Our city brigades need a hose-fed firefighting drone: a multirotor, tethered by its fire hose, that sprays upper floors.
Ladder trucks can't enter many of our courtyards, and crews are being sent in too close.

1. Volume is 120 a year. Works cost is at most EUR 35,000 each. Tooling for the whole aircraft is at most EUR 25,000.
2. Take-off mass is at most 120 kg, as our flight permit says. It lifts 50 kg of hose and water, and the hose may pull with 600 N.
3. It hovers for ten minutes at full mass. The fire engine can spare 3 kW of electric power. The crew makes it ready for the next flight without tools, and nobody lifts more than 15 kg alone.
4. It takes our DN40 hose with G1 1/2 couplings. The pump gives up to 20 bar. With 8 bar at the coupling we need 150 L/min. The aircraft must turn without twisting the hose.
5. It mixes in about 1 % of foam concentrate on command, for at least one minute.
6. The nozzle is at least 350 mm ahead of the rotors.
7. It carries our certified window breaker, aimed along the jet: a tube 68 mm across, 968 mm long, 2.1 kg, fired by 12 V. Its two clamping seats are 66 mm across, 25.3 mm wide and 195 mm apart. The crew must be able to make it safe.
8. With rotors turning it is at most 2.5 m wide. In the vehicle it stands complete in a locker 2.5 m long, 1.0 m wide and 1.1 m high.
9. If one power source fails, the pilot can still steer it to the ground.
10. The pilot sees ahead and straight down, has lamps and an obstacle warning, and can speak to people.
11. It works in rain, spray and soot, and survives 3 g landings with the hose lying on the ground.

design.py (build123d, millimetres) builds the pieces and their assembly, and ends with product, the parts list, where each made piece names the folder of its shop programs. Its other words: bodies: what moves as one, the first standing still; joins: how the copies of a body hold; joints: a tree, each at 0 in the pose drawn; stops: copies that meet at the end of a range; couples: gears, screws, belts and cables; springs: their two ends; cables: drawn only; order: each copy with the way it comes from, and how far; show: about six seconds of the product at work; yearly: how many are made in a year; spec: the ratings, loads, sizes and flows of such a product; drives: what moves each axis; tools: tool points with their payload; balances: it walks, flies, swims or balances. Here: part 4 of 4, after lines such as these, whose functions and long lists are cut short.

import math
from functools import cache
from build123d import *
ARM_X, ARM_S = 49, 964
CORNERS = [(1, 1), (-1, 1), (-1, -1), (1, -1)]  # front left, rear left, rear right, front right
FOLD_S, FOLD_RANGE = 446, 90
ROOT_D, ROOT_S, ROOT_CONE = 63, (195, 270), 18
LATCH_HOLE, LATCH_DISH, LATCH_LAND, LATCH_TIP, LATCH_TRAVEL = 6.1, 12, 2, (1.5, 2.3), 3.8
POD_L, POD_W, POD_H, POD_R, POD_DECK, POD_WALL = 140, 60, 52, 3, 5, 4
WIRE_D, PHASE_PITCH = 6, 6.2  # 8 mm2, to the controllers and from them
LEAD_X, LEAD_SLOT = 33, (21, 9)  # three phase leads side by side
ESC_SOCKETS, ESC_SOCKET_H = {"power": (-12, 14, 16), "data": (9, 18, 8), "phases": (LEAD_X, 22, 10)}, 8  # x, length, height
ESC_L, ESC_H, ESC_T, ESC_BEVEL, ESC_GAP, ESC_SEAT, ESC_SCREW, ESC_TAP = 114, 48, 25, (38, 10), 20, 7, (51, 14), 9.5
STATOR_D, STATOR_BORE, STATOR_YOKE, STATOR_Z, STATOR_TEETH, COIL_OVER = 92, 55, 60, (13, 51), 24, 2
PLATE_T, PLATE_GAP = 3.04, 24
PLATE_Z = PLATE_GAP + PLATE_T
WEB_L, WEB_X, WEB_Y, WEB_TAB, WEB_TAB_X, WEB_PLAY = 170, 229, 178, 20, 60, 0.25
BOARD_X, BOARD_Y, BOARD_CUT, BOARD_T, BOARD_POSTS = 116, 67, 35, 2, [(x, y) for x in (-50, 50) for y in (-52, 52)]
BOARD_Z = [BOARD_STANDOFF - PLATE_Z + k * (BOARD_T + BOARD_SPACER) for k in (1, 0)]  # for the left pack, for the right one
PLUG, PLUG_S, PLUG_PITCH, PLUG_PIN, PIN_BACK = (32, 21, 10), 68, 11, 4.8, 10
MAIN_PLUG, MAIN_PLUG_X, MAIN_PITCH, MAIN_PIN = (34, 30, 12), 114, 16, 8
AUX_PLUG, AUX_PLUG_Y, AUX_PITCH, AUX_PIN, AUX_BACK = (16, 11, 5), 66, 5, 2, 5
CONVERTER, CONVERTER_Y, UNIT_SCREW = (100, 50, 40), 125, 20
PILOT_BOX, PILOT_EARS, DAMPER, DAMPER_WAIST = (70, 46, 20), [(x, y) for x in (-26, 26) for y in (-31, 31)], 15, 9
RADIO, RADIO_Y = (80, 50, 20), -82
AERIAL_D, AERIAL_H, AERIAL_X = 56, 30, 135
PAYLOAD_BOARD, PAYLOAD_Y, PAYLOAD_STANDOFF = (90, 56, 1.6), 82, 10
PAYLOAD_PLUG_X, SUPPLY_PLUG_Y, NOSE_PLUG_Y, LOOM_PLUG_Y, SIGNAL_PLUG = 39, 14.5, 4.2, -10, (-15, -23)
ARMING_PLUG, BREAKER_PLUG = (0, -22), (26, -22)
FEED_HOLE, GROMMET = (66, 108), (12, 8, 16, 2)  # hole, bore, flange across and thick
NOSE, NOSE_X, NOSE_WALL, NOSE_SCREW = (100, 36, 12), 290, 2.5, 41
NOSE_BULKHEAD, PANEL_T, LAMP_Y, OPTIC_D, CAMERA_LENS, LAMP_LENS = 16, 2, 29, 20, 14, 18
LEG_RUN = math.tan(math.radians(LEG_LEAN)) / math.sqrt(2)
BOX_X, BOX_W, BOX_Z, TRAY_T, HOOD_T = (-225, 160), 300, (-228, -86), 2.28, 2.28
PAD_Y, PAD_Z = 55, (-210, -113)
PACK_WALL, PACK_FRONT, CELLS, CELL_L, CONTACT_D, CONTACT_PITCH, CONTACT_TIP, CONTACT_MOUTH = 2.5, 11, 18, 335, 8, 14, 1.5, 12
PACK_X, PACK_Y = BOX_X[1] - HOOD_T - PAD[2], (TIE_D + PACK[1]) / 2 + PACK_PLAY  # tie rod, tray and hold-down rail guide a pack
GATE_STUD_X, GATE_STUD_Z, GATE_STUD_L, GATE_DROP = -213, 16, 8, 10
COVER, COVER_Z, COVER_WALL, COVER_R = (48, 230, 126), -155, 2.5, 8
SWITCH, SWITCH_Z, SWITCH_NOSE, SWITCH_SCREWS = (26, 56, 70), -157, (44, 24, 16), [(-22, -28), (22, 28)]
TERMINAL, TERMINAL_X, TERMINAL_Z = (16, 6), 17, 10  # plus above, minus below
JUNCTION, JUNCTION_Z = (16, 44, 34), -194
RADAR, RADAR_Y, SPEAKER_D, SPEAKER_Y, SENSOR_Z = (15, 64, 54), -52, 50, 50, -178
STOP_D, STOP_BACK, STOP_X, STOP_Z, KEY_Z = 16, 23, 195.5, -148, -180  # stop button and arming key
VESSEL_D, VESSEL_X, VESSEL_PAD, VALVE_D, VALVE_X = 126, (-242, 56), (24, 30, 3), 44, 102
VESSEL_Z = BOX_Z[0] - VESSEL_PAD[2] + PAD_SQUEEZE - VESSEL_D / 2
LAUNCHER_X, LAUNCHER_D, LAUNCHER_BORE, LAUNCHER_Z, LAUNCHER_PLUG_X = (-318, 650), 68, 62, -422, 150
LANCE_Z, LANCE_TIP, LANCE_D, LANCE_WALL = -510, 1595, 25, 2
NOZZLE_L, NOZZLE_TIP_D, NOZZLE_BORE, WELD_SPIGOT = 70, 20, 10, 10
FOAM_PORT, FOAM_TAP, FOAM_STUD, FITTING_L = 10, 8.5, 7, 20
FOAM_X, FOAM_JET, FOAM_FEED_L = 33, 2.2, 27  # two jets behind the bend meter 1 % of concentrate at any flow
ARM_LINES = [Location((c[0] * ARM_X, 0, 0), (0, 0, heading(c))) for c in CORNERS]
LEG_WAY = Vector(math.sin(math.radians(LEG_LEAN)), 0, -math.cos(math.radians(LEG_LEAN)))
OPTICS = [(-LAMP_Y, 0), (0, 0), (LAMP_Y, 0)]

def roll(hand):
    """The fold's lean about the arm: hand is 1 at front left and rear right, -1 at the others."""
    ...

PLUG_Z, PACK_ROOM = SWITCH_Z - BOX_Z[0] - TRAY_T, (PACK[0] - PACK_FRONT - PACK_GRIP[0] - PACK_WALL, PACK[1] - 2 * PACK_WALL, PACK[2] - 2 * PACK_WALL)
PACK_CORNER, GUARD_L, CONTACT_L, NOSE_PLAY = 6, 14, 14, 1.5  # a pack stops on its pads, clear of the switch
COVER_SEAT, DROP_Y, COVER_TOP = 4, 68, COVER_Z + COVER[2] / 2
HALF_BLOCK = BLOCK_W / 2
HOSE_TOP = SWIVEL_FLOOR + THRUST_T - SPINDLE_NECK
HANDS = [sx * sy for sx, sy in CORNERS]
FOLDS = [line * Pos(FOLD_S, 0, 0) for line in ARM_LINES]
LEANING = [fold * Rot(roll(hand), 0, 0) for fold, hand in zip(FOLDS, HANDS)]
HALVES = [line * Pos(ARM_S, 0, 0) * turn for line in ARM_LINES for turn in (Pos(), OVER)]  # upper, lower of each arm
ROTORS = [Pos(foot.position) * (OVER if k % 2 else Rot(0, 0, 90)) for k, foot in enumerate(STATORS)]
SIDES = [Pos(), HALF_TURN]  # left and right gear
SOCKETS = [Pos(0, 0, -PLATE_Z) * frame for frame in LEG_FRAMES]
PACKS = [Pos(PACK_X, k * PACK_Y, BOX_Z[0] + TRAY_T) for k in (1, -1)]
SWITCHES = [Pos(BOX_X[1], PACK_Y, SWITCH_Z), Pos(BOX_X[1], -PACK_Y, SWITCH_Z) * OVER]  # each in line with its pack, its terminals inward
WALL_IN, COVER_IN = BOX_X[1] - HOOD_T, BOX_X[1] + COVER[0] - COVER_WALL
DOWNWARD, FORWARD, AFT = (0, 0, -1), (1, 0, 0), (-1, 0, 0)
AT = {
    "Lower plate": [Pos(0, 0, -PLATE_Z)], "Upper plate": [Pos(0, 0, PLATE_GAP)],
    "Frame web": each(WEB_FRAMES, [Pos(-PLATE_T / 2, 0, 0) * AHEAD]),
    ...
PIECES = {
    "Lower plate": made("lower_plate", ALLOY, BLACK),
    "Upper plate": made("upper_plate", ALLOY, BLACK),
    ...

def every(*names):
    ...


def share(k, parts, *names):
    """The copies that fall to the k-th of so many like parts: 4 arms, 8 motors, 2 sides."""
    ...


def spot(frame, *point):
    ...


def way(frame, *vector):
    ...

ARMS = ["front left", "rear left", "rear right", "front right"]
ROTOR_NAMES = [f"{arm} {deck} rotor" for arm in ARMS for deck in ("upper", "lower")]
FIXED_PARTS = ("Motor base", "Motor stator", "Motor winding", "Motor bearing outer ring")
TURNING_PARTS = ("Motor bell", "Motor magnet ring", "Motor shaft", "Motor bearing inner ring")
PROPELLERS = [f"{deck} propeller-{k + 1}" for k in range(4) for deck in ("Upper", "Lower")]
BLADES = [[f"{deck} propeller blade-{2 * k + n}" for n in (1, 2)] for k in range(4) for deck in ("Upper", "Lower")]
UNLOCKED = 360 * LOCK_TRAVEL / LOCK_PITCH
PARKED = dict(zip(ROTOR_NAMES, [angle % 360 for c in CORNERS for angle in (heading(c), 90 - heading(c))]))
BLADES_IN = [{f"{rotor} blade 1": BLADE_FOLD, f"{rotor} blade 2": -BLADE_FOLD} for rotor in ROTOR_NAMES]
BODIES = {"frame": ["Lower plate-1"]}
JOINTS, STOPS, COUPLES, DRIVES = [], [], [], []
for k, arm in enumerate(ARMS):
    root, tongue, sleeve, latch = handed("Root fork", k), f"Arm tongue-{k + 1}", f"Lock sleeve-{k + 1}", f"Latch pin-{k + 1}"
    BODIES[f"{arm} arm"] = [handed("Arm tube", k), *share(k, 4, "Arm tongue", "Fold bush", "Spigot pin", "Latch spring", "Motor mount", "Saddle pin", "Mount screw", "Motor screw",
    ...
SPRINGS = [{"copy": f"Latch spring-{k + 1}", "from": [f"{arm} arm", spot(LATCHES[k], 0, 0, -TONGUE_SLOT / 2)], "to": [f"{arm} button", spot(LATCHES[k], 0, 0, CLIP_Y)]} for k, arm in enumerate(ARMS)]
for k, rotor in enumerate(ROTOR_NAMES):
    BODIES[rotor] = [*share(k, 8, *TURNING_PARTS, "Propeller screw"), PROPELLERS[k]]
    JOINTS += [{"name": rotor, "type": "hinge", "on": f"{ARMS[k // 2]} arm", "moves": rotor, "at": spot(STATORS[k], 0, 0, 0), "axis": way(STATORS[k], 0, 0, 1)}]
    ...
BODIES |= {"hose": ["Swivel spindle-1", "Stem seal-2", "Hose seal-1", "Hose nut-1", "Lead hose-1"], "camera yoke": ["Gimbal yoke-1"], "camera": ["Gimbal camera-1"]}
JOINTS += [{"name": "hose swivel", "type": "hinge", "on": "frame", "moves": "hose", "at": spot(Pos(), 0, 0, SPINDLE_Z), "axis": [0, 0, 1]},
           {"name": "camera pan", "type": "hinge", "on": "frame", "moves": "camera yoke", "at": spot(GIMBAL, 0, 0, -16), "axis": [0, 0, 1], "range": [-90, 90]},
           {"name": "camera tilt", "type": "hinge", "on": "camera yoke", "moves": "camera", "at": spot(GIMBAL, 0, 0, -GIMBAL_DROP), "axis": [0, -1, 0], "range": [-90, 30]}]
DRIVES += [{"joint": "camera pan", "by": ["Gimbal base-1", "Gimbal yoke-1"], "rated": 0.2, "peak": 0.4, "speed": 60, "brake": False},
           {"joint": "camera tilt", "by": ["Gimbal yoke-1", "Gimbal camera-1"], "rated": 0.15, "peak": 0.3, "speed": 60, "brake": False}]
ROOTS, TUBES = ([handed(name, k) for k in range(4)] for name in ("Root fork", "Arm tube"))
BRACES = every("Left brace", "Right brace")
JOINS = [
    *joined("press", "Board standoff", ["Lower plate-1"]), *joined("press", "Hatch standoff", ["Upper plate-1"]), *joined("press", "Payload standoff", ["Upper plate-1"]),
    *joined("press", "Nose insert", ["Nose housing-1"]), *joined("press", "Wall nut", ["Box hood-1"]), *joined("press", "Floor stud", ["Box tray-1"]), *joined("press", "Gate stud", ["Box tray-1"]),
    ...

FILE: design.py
# ---------------------------------------------------------------- cables
def cable(d, colour, corners, frame=Pos(), body=lambda point: "frame"):
    """A lead along straights between corners, which it rounds at a radius of 3.3 diameters."""
    points = [Vector(p) for p in corners]
    ways = [(b - a).normalized() for a, b in zip(points, points[1:])]
    through = [(points[0], ways[0])]
    for p, a, b in zip(points[1:], ways, ways[1:]):
        back = 3.3 * d * math.tan(math.radians(a.get_angle(b)) / 2)
        through += [(p - a * back, a), (p + b * back, b)] if back > 0.01 else [(p, a)]
    through.append((points[-1], ways[-1]))
    return {"d": d, "finish": f"{colour} rubber", "through": [[body(p), spot(frame, *p), way(frame, *t)] for p, t in through]}


def seen_from(frame, point):
    return tuple((frame.inverse() * Pos(*point)).position)


ESC_Y, PILOT_Z, LOOM_Z = POD_W / 2 + ESC_GAP - ESC_SOCKET_H, PLATE_Z + DAMPER + 10, PLATE_GAP + PAYLOAD_STANDOFF + 6
BUNDLE, MAIN_D, MAIN_APART = 3.4, 10.5, 6.25  # four motor leads lie round the data lead; the battery pairs pass one behind the other
POLES = ((1, "red"), (-1, "black"))
CABLES = []

for k, line in enumerate(ARM_LINES):
    def link(point, arm=f"{ARMS[k]} arm"):
        return arm if point.X > FOLD_S else "frame"

    def in_arm(y, z):
        return [(ROOT_S[0] - 12, y, z), *(Vector(s, y, z).rotate(Axis.X, roll(HANDS[k])) for s in (FOLD_S - 30, FOLD_S + 30))]

    sx, sy = CORNERS[k]
    power_s, data_s = (ARM_S + ESC_SOCKETS[name][0] for name in ("power", "data"))
    # The boards change places from arm to arm, so that each feeds two rotors of each hand.
    for side, board_z, half in zip((1, -1), BOARD_Z[::HANDS[k]], HALVES[2 * k:]):
        for pole, colour in POLES:
            start, y, z = [(PLUG_S + PLUG[0] / 2 + s, pole * PLUG_PITCH / 2, board_z + BOARD_T + PLUG[2] / 2) for s in (0, 15)], side * BUNDLE, side * pole * BUNDLE
            CABLES += [cable(WIRE_D, colour, [*start, *in_arm(y, z), (power_s, y, z), (power_s, side * ESC_Y, z)], line, link)]
        CABLES += [cable(WIRE_D, "black", [(x, ESC_Y, 0), (x, 0, 0), (x, 0, POD_H + STATOR_Z[0] - COIL_OVER)], half, lambda point, arm=f"{ARMS[k]} arm": arm)
                   for x in (LEAD_X - PHASE_PITCH, LEAD_X, LEAD_X + PHASE_PITCH)]
    start = [seen_from(line, (sx * x, sy * 14, PILOT_Z)) for x in (PILOT_BOX[0] / 2, 64)]
    CABLES += [cable(3.5, "grey", [*start, (98, 0, 44), (150, 0, 16), *in_arm(0, 0), (data_s - 5, 0, 0), (data_s - 5, ESC_Y, 0)], line, link),
               cable(3.5, "grey", [(data_s + 5, ESC_Y, 0), (data_s + 5, -ESC_Y, 0)], line, link)]
for side, switch, board_z in zip((1, -1), SWITCHES, BOARD_Z):
    x, z = BOX_X[1] + TERMINAL_X + side * MAIN_APART, board_z + BOARD_T + MAIN_PLUG[2] / 2
    for pole, colour in POLES:
        terminal, y = (switch * Pos(TERMINAL_X, -SWITCH[1] / 2 - TERMINAL[1], pole * TERMINAL_Z)).position, pole * MAIN_PITCH / 2
        CABLES += [cable(MAIN_D, colour, [terminal, (x, y, terminal.Z), (x, y, z), (MAIN_PLUG_X + MAIN_PLUG[0] / 2, y, z)])]
    CABLES += [cable(4, "red", [(0, k * (AUX_PLUG_Y + AUX_PLUG[0] / 2), z - 3.5), (0, k * (CONVERTER_Y - CONVERTER[1] / 2), z - 3.5)]) for k in (1, -1)]
    CABLES += [cable(3, "grey", [(166, side * JUNCTION[1] / 2, -186), (166, side * (PACK_Y - SWITCH[1] / 2), -186)]),
               cable(3, "black", [(side * PILOT_BOX[0] / 2, 0, PILOT_Z), (side * (AERIAL_X - AERIAL_D / 2 + 1), 0, PILOT_Z - 8)])]
CABLES += [cable(9, colour, [(CELL_L - PACK_FRONT - PACK_ROOM[0], y, PLUG_Z), (-PACK_FRONT - GUARD_L, y, PLUG_Z)], pack) for pack in PACKS for y, colour in ((PAD_Y, "red"), (-PAD_Y, "black"))]
WALL_Z, JUNCTION_X, BUTTON_Y, WEB_OUT = JUNCTION_Z - 10, BOX_X[1] + JUNCTION[0], COVER[1] / 2 - STOP_BACK, WEB_Y + PLATE_T / 2
CABLES += [
    cable(4, "red", [(CONVERTER[0] / 2, FEED_HOLE[1], 4), (*FEED_HOLE, 4), (*FEED_HOLE, LOOM_Z), (PAYLOAD_PLUG_X + 3, PAYLOAD_Y + SUPPLY_PLUG_Y, LOOM_Z)]),
    cable(3, "red", [(CONVERTER[0] / 2, -FEED_HOLE[1], 4), (FEED_HOLE[0], -FEED_HOLE[1], 4), (FEED_HOLE[0], -FEED_HOLE[1], PILOT_Z + 4), (8, -60, PILOT_Z + 4), (8, -PILOT_BOX[1] / 2, PILOT_Z + 4)]),
    cable(3, "grey", [(-8, -PILOT_BOX[1] / 2, PILOT_Z - 4), (-8, RADIO_Y + RADIO[1] / 2, PLATE_Z + 14)]),
    cable(3, "grey", [(SIGNAL_PLUG[0], PILOT_BOX[1] / 2, PILOT_Z - 4), (SIGNAL_PLUG[0], PAYLOAD_Y + SIGNAL_PLUG[1] - 2, LOOM_Z)]),
    cable(6, "black", [(PAYLOAD_PLUG_X + 3, PAYLOAD_Y + LOOM_PLUG_Y, LOOM_Z), (70, PAYLOAD_Y + LOOM_PLUG_Y, LOOM_Z - 3), (130, 40, 35), (190, 34, 35), (190, 34, -70), (196, 8, -120), (196, 8, JUNCTION_Z), (JUNCTION_X, 8, JUNCTION_Z)]),
    *[cable(3, "grey", [(PAYLOAD_PLUG_X + 3, PAYLOAD_Y + NOSE_PLUG_Y + 3 * (k - 1), LOOM_Z), (72, PAYLOAD_Y + NOSE_PLUG_Y + 3 * (k - 1), LOOM_Z - 3), (140, 47 + 3 * k, 34), (182 + 7 * k, 44 + k, 34), (197 + 3 * k, 43, 8), (212, y * 0.8, 0), (236, y * 0.85, 0), (NOSE_X - NOSE_BULKHEAD - 14, y, 0)])
      for k, (y, z) in enumerate(OPTICS)],
    # Data to the junction block, and both cameras' video to the radio.
    cable(4, "grey", [(24, -PILOT_BOX[1] / 2, PILOT_Z), (24, -48, PILOT_Z), (70, -48, PILOT_Z - 6), (130, -40, 35), (190, -34, 35), (190, -34, -70), (196, -4, -120), (196, -4, JUNCTION_Z), (JUNCTION_X, -4, JUNCTION_Z)]),
    cable(3, "grey", [(RADIO[0] / 2, RADIO_Y + 20, 38), (70, -58, 37), (130, -31, 34), (179, -30, 34), (179, -30, -70), (194, -12, -120), (194, -12, JUNCTION_Z), (JUNCTION_X, -12, JUNCTION_Z)]),
    cable(3, "grey", [(RADIO[0] / 2, RADIO_Y + 12, 38), (72, RADIO_Y + 12, 38), (140, -50, 34), (189, -45, 34), (200, -43, 8), (212, -6, 0), (236, -5, 0), (NOSE_X - NOSE_BULKHEAD - 14, -5, 0)]),
    # Link aerials and compass.
    cable(3, "black", [(-10, RADIO_Y - RADIO[1] / 2, 38), (-10, -157, 38), (-10, -157, 0), (-10, -WEB_OUT, 0)]),
    cable(3, "black", [(-RADIO[0] / 2, RADIO_Y + 12, 36), (-58, RADIO_Y + 12, 36), (-58, 120, 36), (-25, 157, 36), (-25, 157, 0), (-25, WEB_OUT, 0)]),
    cable(3, "grey", [(-PILOT_BOX[0] / 2, 7, PILOT_Z), (-68, 7, PILOT_Z), (-68, 7, 21), (-170, 7, 21), (-205, 0, 0), (-WEB_X - PLATE_T / 2, 0, 0)]),
    # Each contact of the stop button has its own lead to one power switch.
    *[cable(3, "red", [(x, BUTTON_Y, z), (x, y, z), (BOX_X[1] + SWITCH[0], y, z)]) for x, y, z in ((196, 70, STOP_Z - 1), (201, -70, STOP_Z + 2))],
    *[cable(3, "grey", corners) for corners in ([(JUNCTION_X, -18, WALL_Z + 2), (COVER_IN - RADAR[0], -26, WALL_Z + 2)], [(172, JUNCTION[1] / 2, -181), (172, 42, -181), (COVER_IN - RADAR[0], 42, -181)])],
    cable(4, "black", [(168, 0, JUNCTION_Z - JUNCTION[2] / 2), (168, 0, BOX_Z[0])]),
    cable(3, "black", [(165, JUNCTION[1] / 2, WALL_Z), (165, DROP_Y, WALL_Z), (165, DROP_Y, -242), (84, DROP_Y, VESSEL_Z), (84, VALVE_D / 2, VESSEL_Z)]),
    # The window breaker: the radio's arming lead, and a screened pair of its own from the board by the key switch.
    cable(3, "yellow", [(ARMING_PLUG[0], RADIO_Y + RADIO[1] / 2, 38.5), (ARMING_PLUG[0], PAYLOAD_Y + ARMING_PLUG[1] - 4, 38.5)]),
    cable(3, "yellow", [(BREAKER_PLUG[0] + 4, PAYLOAD_Y + BREAKER_PLUG[1], LOOM_Z), (70, 56, 37), (130, 31, 34), (179, 30, 34), (179, 30, -108), (192, 80, -112), (192, 80, KEY_Z), (192, BUTTON_Y, KEY_Z)]),
    cable(3, "black", [(199, BUTTON_Y, KEY_Z), (199, 81, KEY_Z), (199, 81, WALL_Z), (171, DROP_Y, WALL_Z), (171, DROP_Y, -300), (LAUNCHER_PLUG_X, DROP_Y, LAUNCHER_Z), (LAUNCHER_PLUG_X, LAUNCHER_D / 2 + 6, LAUNCHER_Z)]),
    cable(6, "black", [(-HALF_BLOCK - FITTING_L, 0, LANCE_Z), (-76, 0, LANCE_Z), (-70, -64, -440), (70, -64, -385), (70, -64, VESSEL_Z), (70, -VALVE_D / 2, VESSEL_Z)]),
    cable(6, "black", [(82, 0, VESSEL_Z - VALVE_D / 2), (82, 0, -360), (70, 70, -375), (FOAM_X, 70, -440), (FOAM_X, 70, LANCE_Z), (FOAM_X, HALF_BLOCK + FITTING_L, LANCE_Z)]),
]


# ---------------------------------------------------------------- order of assembly
def put(copies, direction=None, travel=0, **more):
    return {"put": list(copies), **({"from": list(direction), "travel": travel} if direction else {}), **more}


def group(name, steps, direction=None, travel=0, **more):
    return [{"group": name, "steps": steps}, put([f"@{name}"], direction, travel, **more)]


def along_axis(copies, travel, sign=1):
    """A step for each copy, which comes along its own z axis."""
    return [put([copy], way(AT[name][int(k) - 1], 0, 0, sign), travel) for copy in copies for name, k in [copy.rsplit("-", 1)]]


ABOVE, BELOW = (0, 0, 1), (0, 0, -1)


def board_steps(k):
    return group(f"power board {k + 1}", [put(share(k, 2, "Power board")), put(share(k, 2, "Motor plug", "Battery plug", "Converter plug"), ABOVE, 15)], ABOVE, 60)


def gear_steps(k):
    return group(f"gear {k + 1}", [
        put(share(k, 2, "Skid loop")), put([BRACES[k]], path=[way(SIDES[k], 0, 100 * LEG_RUN, -100), way(SIDES[k], 0, 100, 0)]), put(share(k, 2, "Skid sleeve"), in_place="opened"),
        *[step for n in (2 * k, 2 * k + 1) for step in (put([f"Leg socket-{n + 1}"], way(SOCKETS[n], *(LEG_WAY * -1)), 40), *along_axis([f"Leg pin-{n + 1}"], 35))],
        put(share(k, 2, "Rail seat"), ABOVE, 20), put(share(k, 2, "Seat screw"), BELOW, 35)], BELOW, 60)


def arm_steps(k):
    out, over = way(FOLDS[k], 1, 0, 0), way(LEANING[k], 0, 0, 1)
    mounts = [step for n, side in ((2 * k, ABOVE), (2 * k + 1, BELOW)) for step in group(f"mount {n + 1}", [
        put(share(n, 8, "Motor mount")), put(share(n, 8, "Saddle pin"), [-v for v in side], 30),
        put(share(n, 8, *FIXED_PARTS, *TURNING_PARTS), side, 15), put(share(n, 8, "Motor screw"), [-v for v in side], 60)], side, 30)]
    controllers = [step for n in (2 * k, 2 * k + 1) for side in [way(HALVES[n], 0, 1, 0)] for step in (
        put(share(n, 8, "Controller spacer"), side, 25), put(share(n, 8, "Speed controller"), side, 30), put(share(n, 8, "Controller screw"), side, 60))]
    return [
        put(share(k, 4, "Root seal"), out, 160), put(share(k, 4, "Root collar"), out, 150),
        *group(f"tongue {k + 1}", [put(share(k, 4, "Arm tongue")), *along_axis(share(k, 4, "Fold bush"), 12)], out, 40), *along_axis(share(k, 4, "Fold pin"), 15),
        put(share(k, 4, "Latch spring"), over, 20), *along_axis(share(k, 4, "Latch pin"), 35), put(share(k, 4, "Latch clip"), over, 20),
        *group(f"sleeve {k + 1}", [put(share(k, 4, "Lock sleeve")), put(share(k, 4, "Sleeve catch ring"), out, 8)], out, 150),
        *group(f"{ARMS[k]} arm", [put([TUBES[k]]), *mounts, put(share(2 * k, 8, "Mount screw"), ABOVE, 70), put(share(2 * k + 1, 8, "Mount screw"), BELOW, 70), *controllers], out, 72),
        *along_axis(share(k, 4, "Spigot pin"), 10)]


ORDER = [
    put(every("Lower plate")), put(every("Board standoff"), BELOW, 15),
    put(ROOTS, ABOVE, 20), put(every("Lower root screw"), BELOW, 15),
    # Battery and motor leads are plugged into each board while the frame is open. The motor leads are drawn out through the roots,
    # and get their plug housings at the motor blocks; in service they part there, and the battery leads at the switches under the front cover.
    *board_steps(1), put(every("Board spacer"), ABOVE, 30), *board_steps(0), put(every("Board screw"), ABOVE, 40),
    put(every("Payload converter", "Avionics converter"), ABOVE, 50), put(every("Converter screw"), BELOW, 15),
    *[step for k, name in enumerate(("Link aerial-1", "Compass-1", "Link aerial-2")) for step in group(f"web {k + 2}", [
        put([f"Frame web-{k + 2}"]), *along_axis([name], 10), *along_axis(share(k, 3, "Web screw"), 14)], ABOVE, 60)],
    *group("nose", [put(every("Nose housing")), put(every("Nose insert"), AFT, 10), put(every("Front camera", "Headlight"), FORWARD, 35), put(every("Nose panel"), FORWARD, 5),
                    put(["Frame web-1"], AFT, 10), put(every("Nose screw"), AFT, 12)], ABOVE, 60),
    *group("upper deck", [
        put(every("Upper plate")), put(every("Hatch standoff", "Payload standoff"), BELOW, 22), put(every("Frame post"), BELOW, 10), put(every("Post screw"), ABOVE, 15),
        put(every("Grommet"), ABOVE, 8), put(every("Damper"), ABOVE, 15), put(every("Damper nut"), BELOW, 12), put(every("Radio", "RTK aerial"), ABOVE, 20), put(every("Deck screw"), BELOW, 15),
        put(every("Flight controller", "Payload board"), ABOVE, 20), put(every("Flight controller screw", "Payload board screw"), ABOVE, 12)], ABOVE, 60),
    put(every("Upper root screw"), ABOVE, 15), put(every("Lower post screw"), BELOW, 15),
    put(every("Upper root dowel"), ABOVE, 15), put(every("Lower root dowel"), BELOW, 15),  # driven last, so that no plate has to find eight pins at once
    put(every("Box stud"), BELOW, 20), put(every("Shell spacer"), BELOW, 35),
    *group("belly", [put(every("Lower shell")), put(every("Cable duct"), BELOW, 10)], BELOW, 60), put(every("Box spacer"), BELOW, 20),
    *gear_steps(0), *gear_steps(1), put(every("Leg screw"), BELOW, 25),
    put(every("Cross member"), (0, 1, 0), 780), put(every("Rail screw"), ABOVE, 30),
    *group("swivel", [
        put(every("Swivel body")), put(every("Thrust washer"), ABOVE, 30),
        *group("spindle", [put(every("Swivel spindle")), put(["Stem seal-2"], BELOW, 40)], ABOVE, 75),
        *group("riser", [put(every("Riser")), put(every("Plug seal"), BELOW, 10), put(["Stem seal-1"], ABOVE, 10)], ABOVE, 20),
        put(every("Elbow block"), ABOVE, 20), *along_axis(every("Foam fitting"), 15),
        *[step for k, side in enumerate(((0, 1, 0), (0, -1, 0))) for step in (put(share(k, 2, "Hanger cheek"), side, 10), put(share(k, 2, "Cheek screw"), side, 15))]], BELOW, 60),
    put(every("Elbow screw"), ABOVE, 30),
    *group("lance", [put(every("Lance tube")), put(every("Lance tail"), AFT, 15), put(every("Nozzle"), FORWARD, 15), put(every("Lance seal"), AFT, 30)], FORWARD, 220),
    put(every("Lance saddle"), FORWARD, LANCE_TIP), put(every("Lance cap"), BELOW, 20), put(every("Lance screw"), ABOVE, 70),
    put(every("Launcher saddle"), ABOVE, 40), put(every("Window breaker"), path=[[0, 0, 60], [800, 0, 0]]), put(every("Launcher strap"), ABOVE, 45), put(every("Launcher screw"), ABOVE, 65),
    *group("battery box", [
        put(every("Box tray")), put(every("Floor stud"), ABOVE, 15), *along_axis(every("Gate stud"), 12, -1),
        *group("hood", [put(every("Box hood")), put(every("Wall nut"), AFT, 10), put(every("Roof rib"), ABOVE, 15), put(every("Hold-down rail"), BELOW, 15)], ABOVE, 150),
        put(every("Pack pad", "Tie rod"), AFT, 415), put(every("Tie screw"), FORWARD, 20), put(every("Junction block"), FORWARD, 25),
        *[put(share(k, 2, "Power switch", "Switch contact"), FORWARD, 35) for k in range(2)], put(every("Switch screw"), FORWARD, 35), put(every("Cover gasket"), FORWARD, 35),
        put(every("Gimbal base", "Gimbal yoke", "Gimbal camera"), BELOW, 130), put(every("Gimbal nut"), BELOW, 12), put(every("Vessel pad"), BELOW, 15),
        put(every("Foam vessel", "Foam valve"), BELOW, 140), put(every("Vessel strap"), BELOW, 140), put(every("Strap nut"), BELOW, 12)],
        path=[[0, 0, -12], [-750, 0, 0]]),
    put(every("Box screw"), BELOW, 160),
    # The leads that hang from the duct are plugged in from the front; then the cover goes on.
    *group("front cover", [put(every("Front cover")), put(every("Obstacle radar", "Loudspeaker"), AFT, 50), put(every("Stop button", "Arming switch"), (0, 1, 0), 30), put(every("Stop nut"), (0, -1, 0), 22)], FORWARD, 60),
    put(every("Cover screw"), FORWARD, 60), put(every("Upper shell"), ABOVE, 80),
    *group("hatch", [put(every("Lid band")), put(every("Lid"), ABOVE, 10), put(every("Lid gasket"), BELOW, 10)], ABOVE, 30),
    put(every("Hatch washer"), ABOVE, 10), put(every("Hatch screw"), ABOVE, 20),
    *[step for k in range(4) for step in arm_steps(k)],
    *[put(share(k, 2, "Battery case", "Battery cell stack", "Battery protection"), AFT, 420) for k in range(2)],
    *group("gate", [put(every("Battery gate")), put(every("Gate pad"), FORWARD, 55)], path=[[0, 0, GATE_DROP], [-35, 0, 0]]), put(every("Gate screw"), AFT, 25),
    *[put([hub, *blades], way(rotor, 0, 0, 1), 20) for hub, blades, rotor in zip(PROPELLERS, BLADES, ROTORS)], *along_axis(every("Propeller screw"), 30),
    *group("lead hose", [put(every("Hose nut", "Lead hose")), put(every("Hose seal"), ABOVE, 25)], BELOW, 25),
]


def spun(turns):
    return {rotor: 360 * turns for rotor in ROTOR_NAMES}


def on_all_arms(joint, value):
    return {f"{arm} {joint}": value for arm in ARMS}


def blades_folded(share_of_fold):
    return {blade: angle * share_of_fold for pair in BLADES_IN for blade, angle in pair.items()}


product = {
    "name": "Hose-fed firefighting drone",
    "yearly": 120,
    "pieces": PIECES,
    "bodies": BODIES,
    "joins": JOINS,
    "joints": JOINTS,
    "stops": STOPS,
    "couples": COUPLES,
    "springs": SPRINGS,
    "drives": DRIVES,
    "tools": [{"on": "Swivel spindle-1", "at": spot(Pos(), 0, 0, HOSE_TOP), "payload_kg": 50}],
    "balances": True,
    # Rails and what they feed:
    #   67 V, 2 x 200 A in hover at 120 kg, 2 x 520 A for seconds: each pack -> its switch (400 A, 800 A peak, 350 A slow fuse) -> 35 mm2 pair -> its power board.
    #     Each board feeds one motor on every arm, two upper and two lower, so either pack alone leaves a quadcopter with yaw control to land on.
    #   Each motor (50 A in hover, 130 A for seconds): 80 A slow fuse on the board -> keyed plug -> 8 mm2 pair through root, fold and tube
    #     -> its controller -> three 8 mm2 phase leads. There is no encoder or brake; the controllers run sensorless and answer on one CAN lead an arm.
    #   12 V, fused at 10 A: payload converter, fed by both boards -> payload board -> camera and lamps by their own leads (2 A fuse),
    #     and by the loom and junction block the radar, loudspeaker, gimbal (both motors) and foam valve.
    #   Window breaker, 12 V 50 mA, fused at 0.25 A, on its own pair: the radio's arming channel switches its plus and the flight controller its minus.
    #     The key switch breaks both wires and shorts the breaker until the crew arms it.
    #   5 V, 2 x 5 A: avionics converter, fed by both boards -> flight controller -> radio, RTK aerials and compass.
    #   Signals: the flight controller works the payload board's switches, and reaches radar, loudspeaker, gimbal and the switches' shunts
    #     by the data lead to the junction block. Each camera has a video lead to the radio, and the radio a lead to each link aerial.
    #   Stop: each power switch feeds its enable loop from its own pack, ahead of the switch, through its own contact of the stop button.
    #     The button cuts all drives, and one broken lead only one pack. While rotors turn, the pilot's guarded stop opens both by the data lead.
    "cables": CABLES,
    "order": ORDER,
    "show": [
        {"move": spun(2) | {"camera pan": -40, "camera tilt": -45}, "seconds": 0.8},
        {"move": spun(8) | {"camera pan": 50, "camera tilt": 10, "hose swivel": 180}, "seconds": 1.8, "steady": True},
        {"move": {rotor: 360 * 8 + angle for rotor, angle in PARKED.items()} | {"camera pan": 0, "camera tilt": 0}, "seconds": 0.5},
        {"move": blades_folded(1) | on_all_arms("lock.turn", UNLOCKED), "seconds": 0.7},
        {"move": on_all_arms("latch", LATCH_TRAVEL), "seconds": 0.1},
        {"move": on_all_arms("fold", FOLD_RANGE), "seconds": 1},
        {"move": on_all_arms("latch", 0), "seconds": 0.2},
        {"move": on_all_arms("latch", LATCH_TRAVEL), "seconds": 0.2},
        {"move": on_all_arms("fold", 0), "seconds": 0.8},
        {"move": on_all_arms("latch", 0), "seconds": 0.1},
        {"move": blades_folded(0) | on_all_arms("lock.turn", 0), "seconds": 0.6},
    ],
    # At 120 kg it hovers at 3900 rpm and 7 N m a rotor on 26 kW; 5100 rpm and 13 N m lift 216 kgf.
    "spec": {"grams": 67000, "volts": 67, "watts": 26400,
             "loads": [{"on": "Swivel spindle-1", "newtons": 600, "way": [0, 0, -1]}, {"in": "Lance tube-1", "bar": 20}, {"on": "Nozzle-1", "newtons": 315, "way": [-1, 0, 0]}],
             "flows": [{"of": "water", "bar": 20, "in": [0, 0, 5], "out": spot(Pos(), LANCE_TIP - 3, 0, LANCE_Z), "bore": NOZZLE_BORE}]},
}
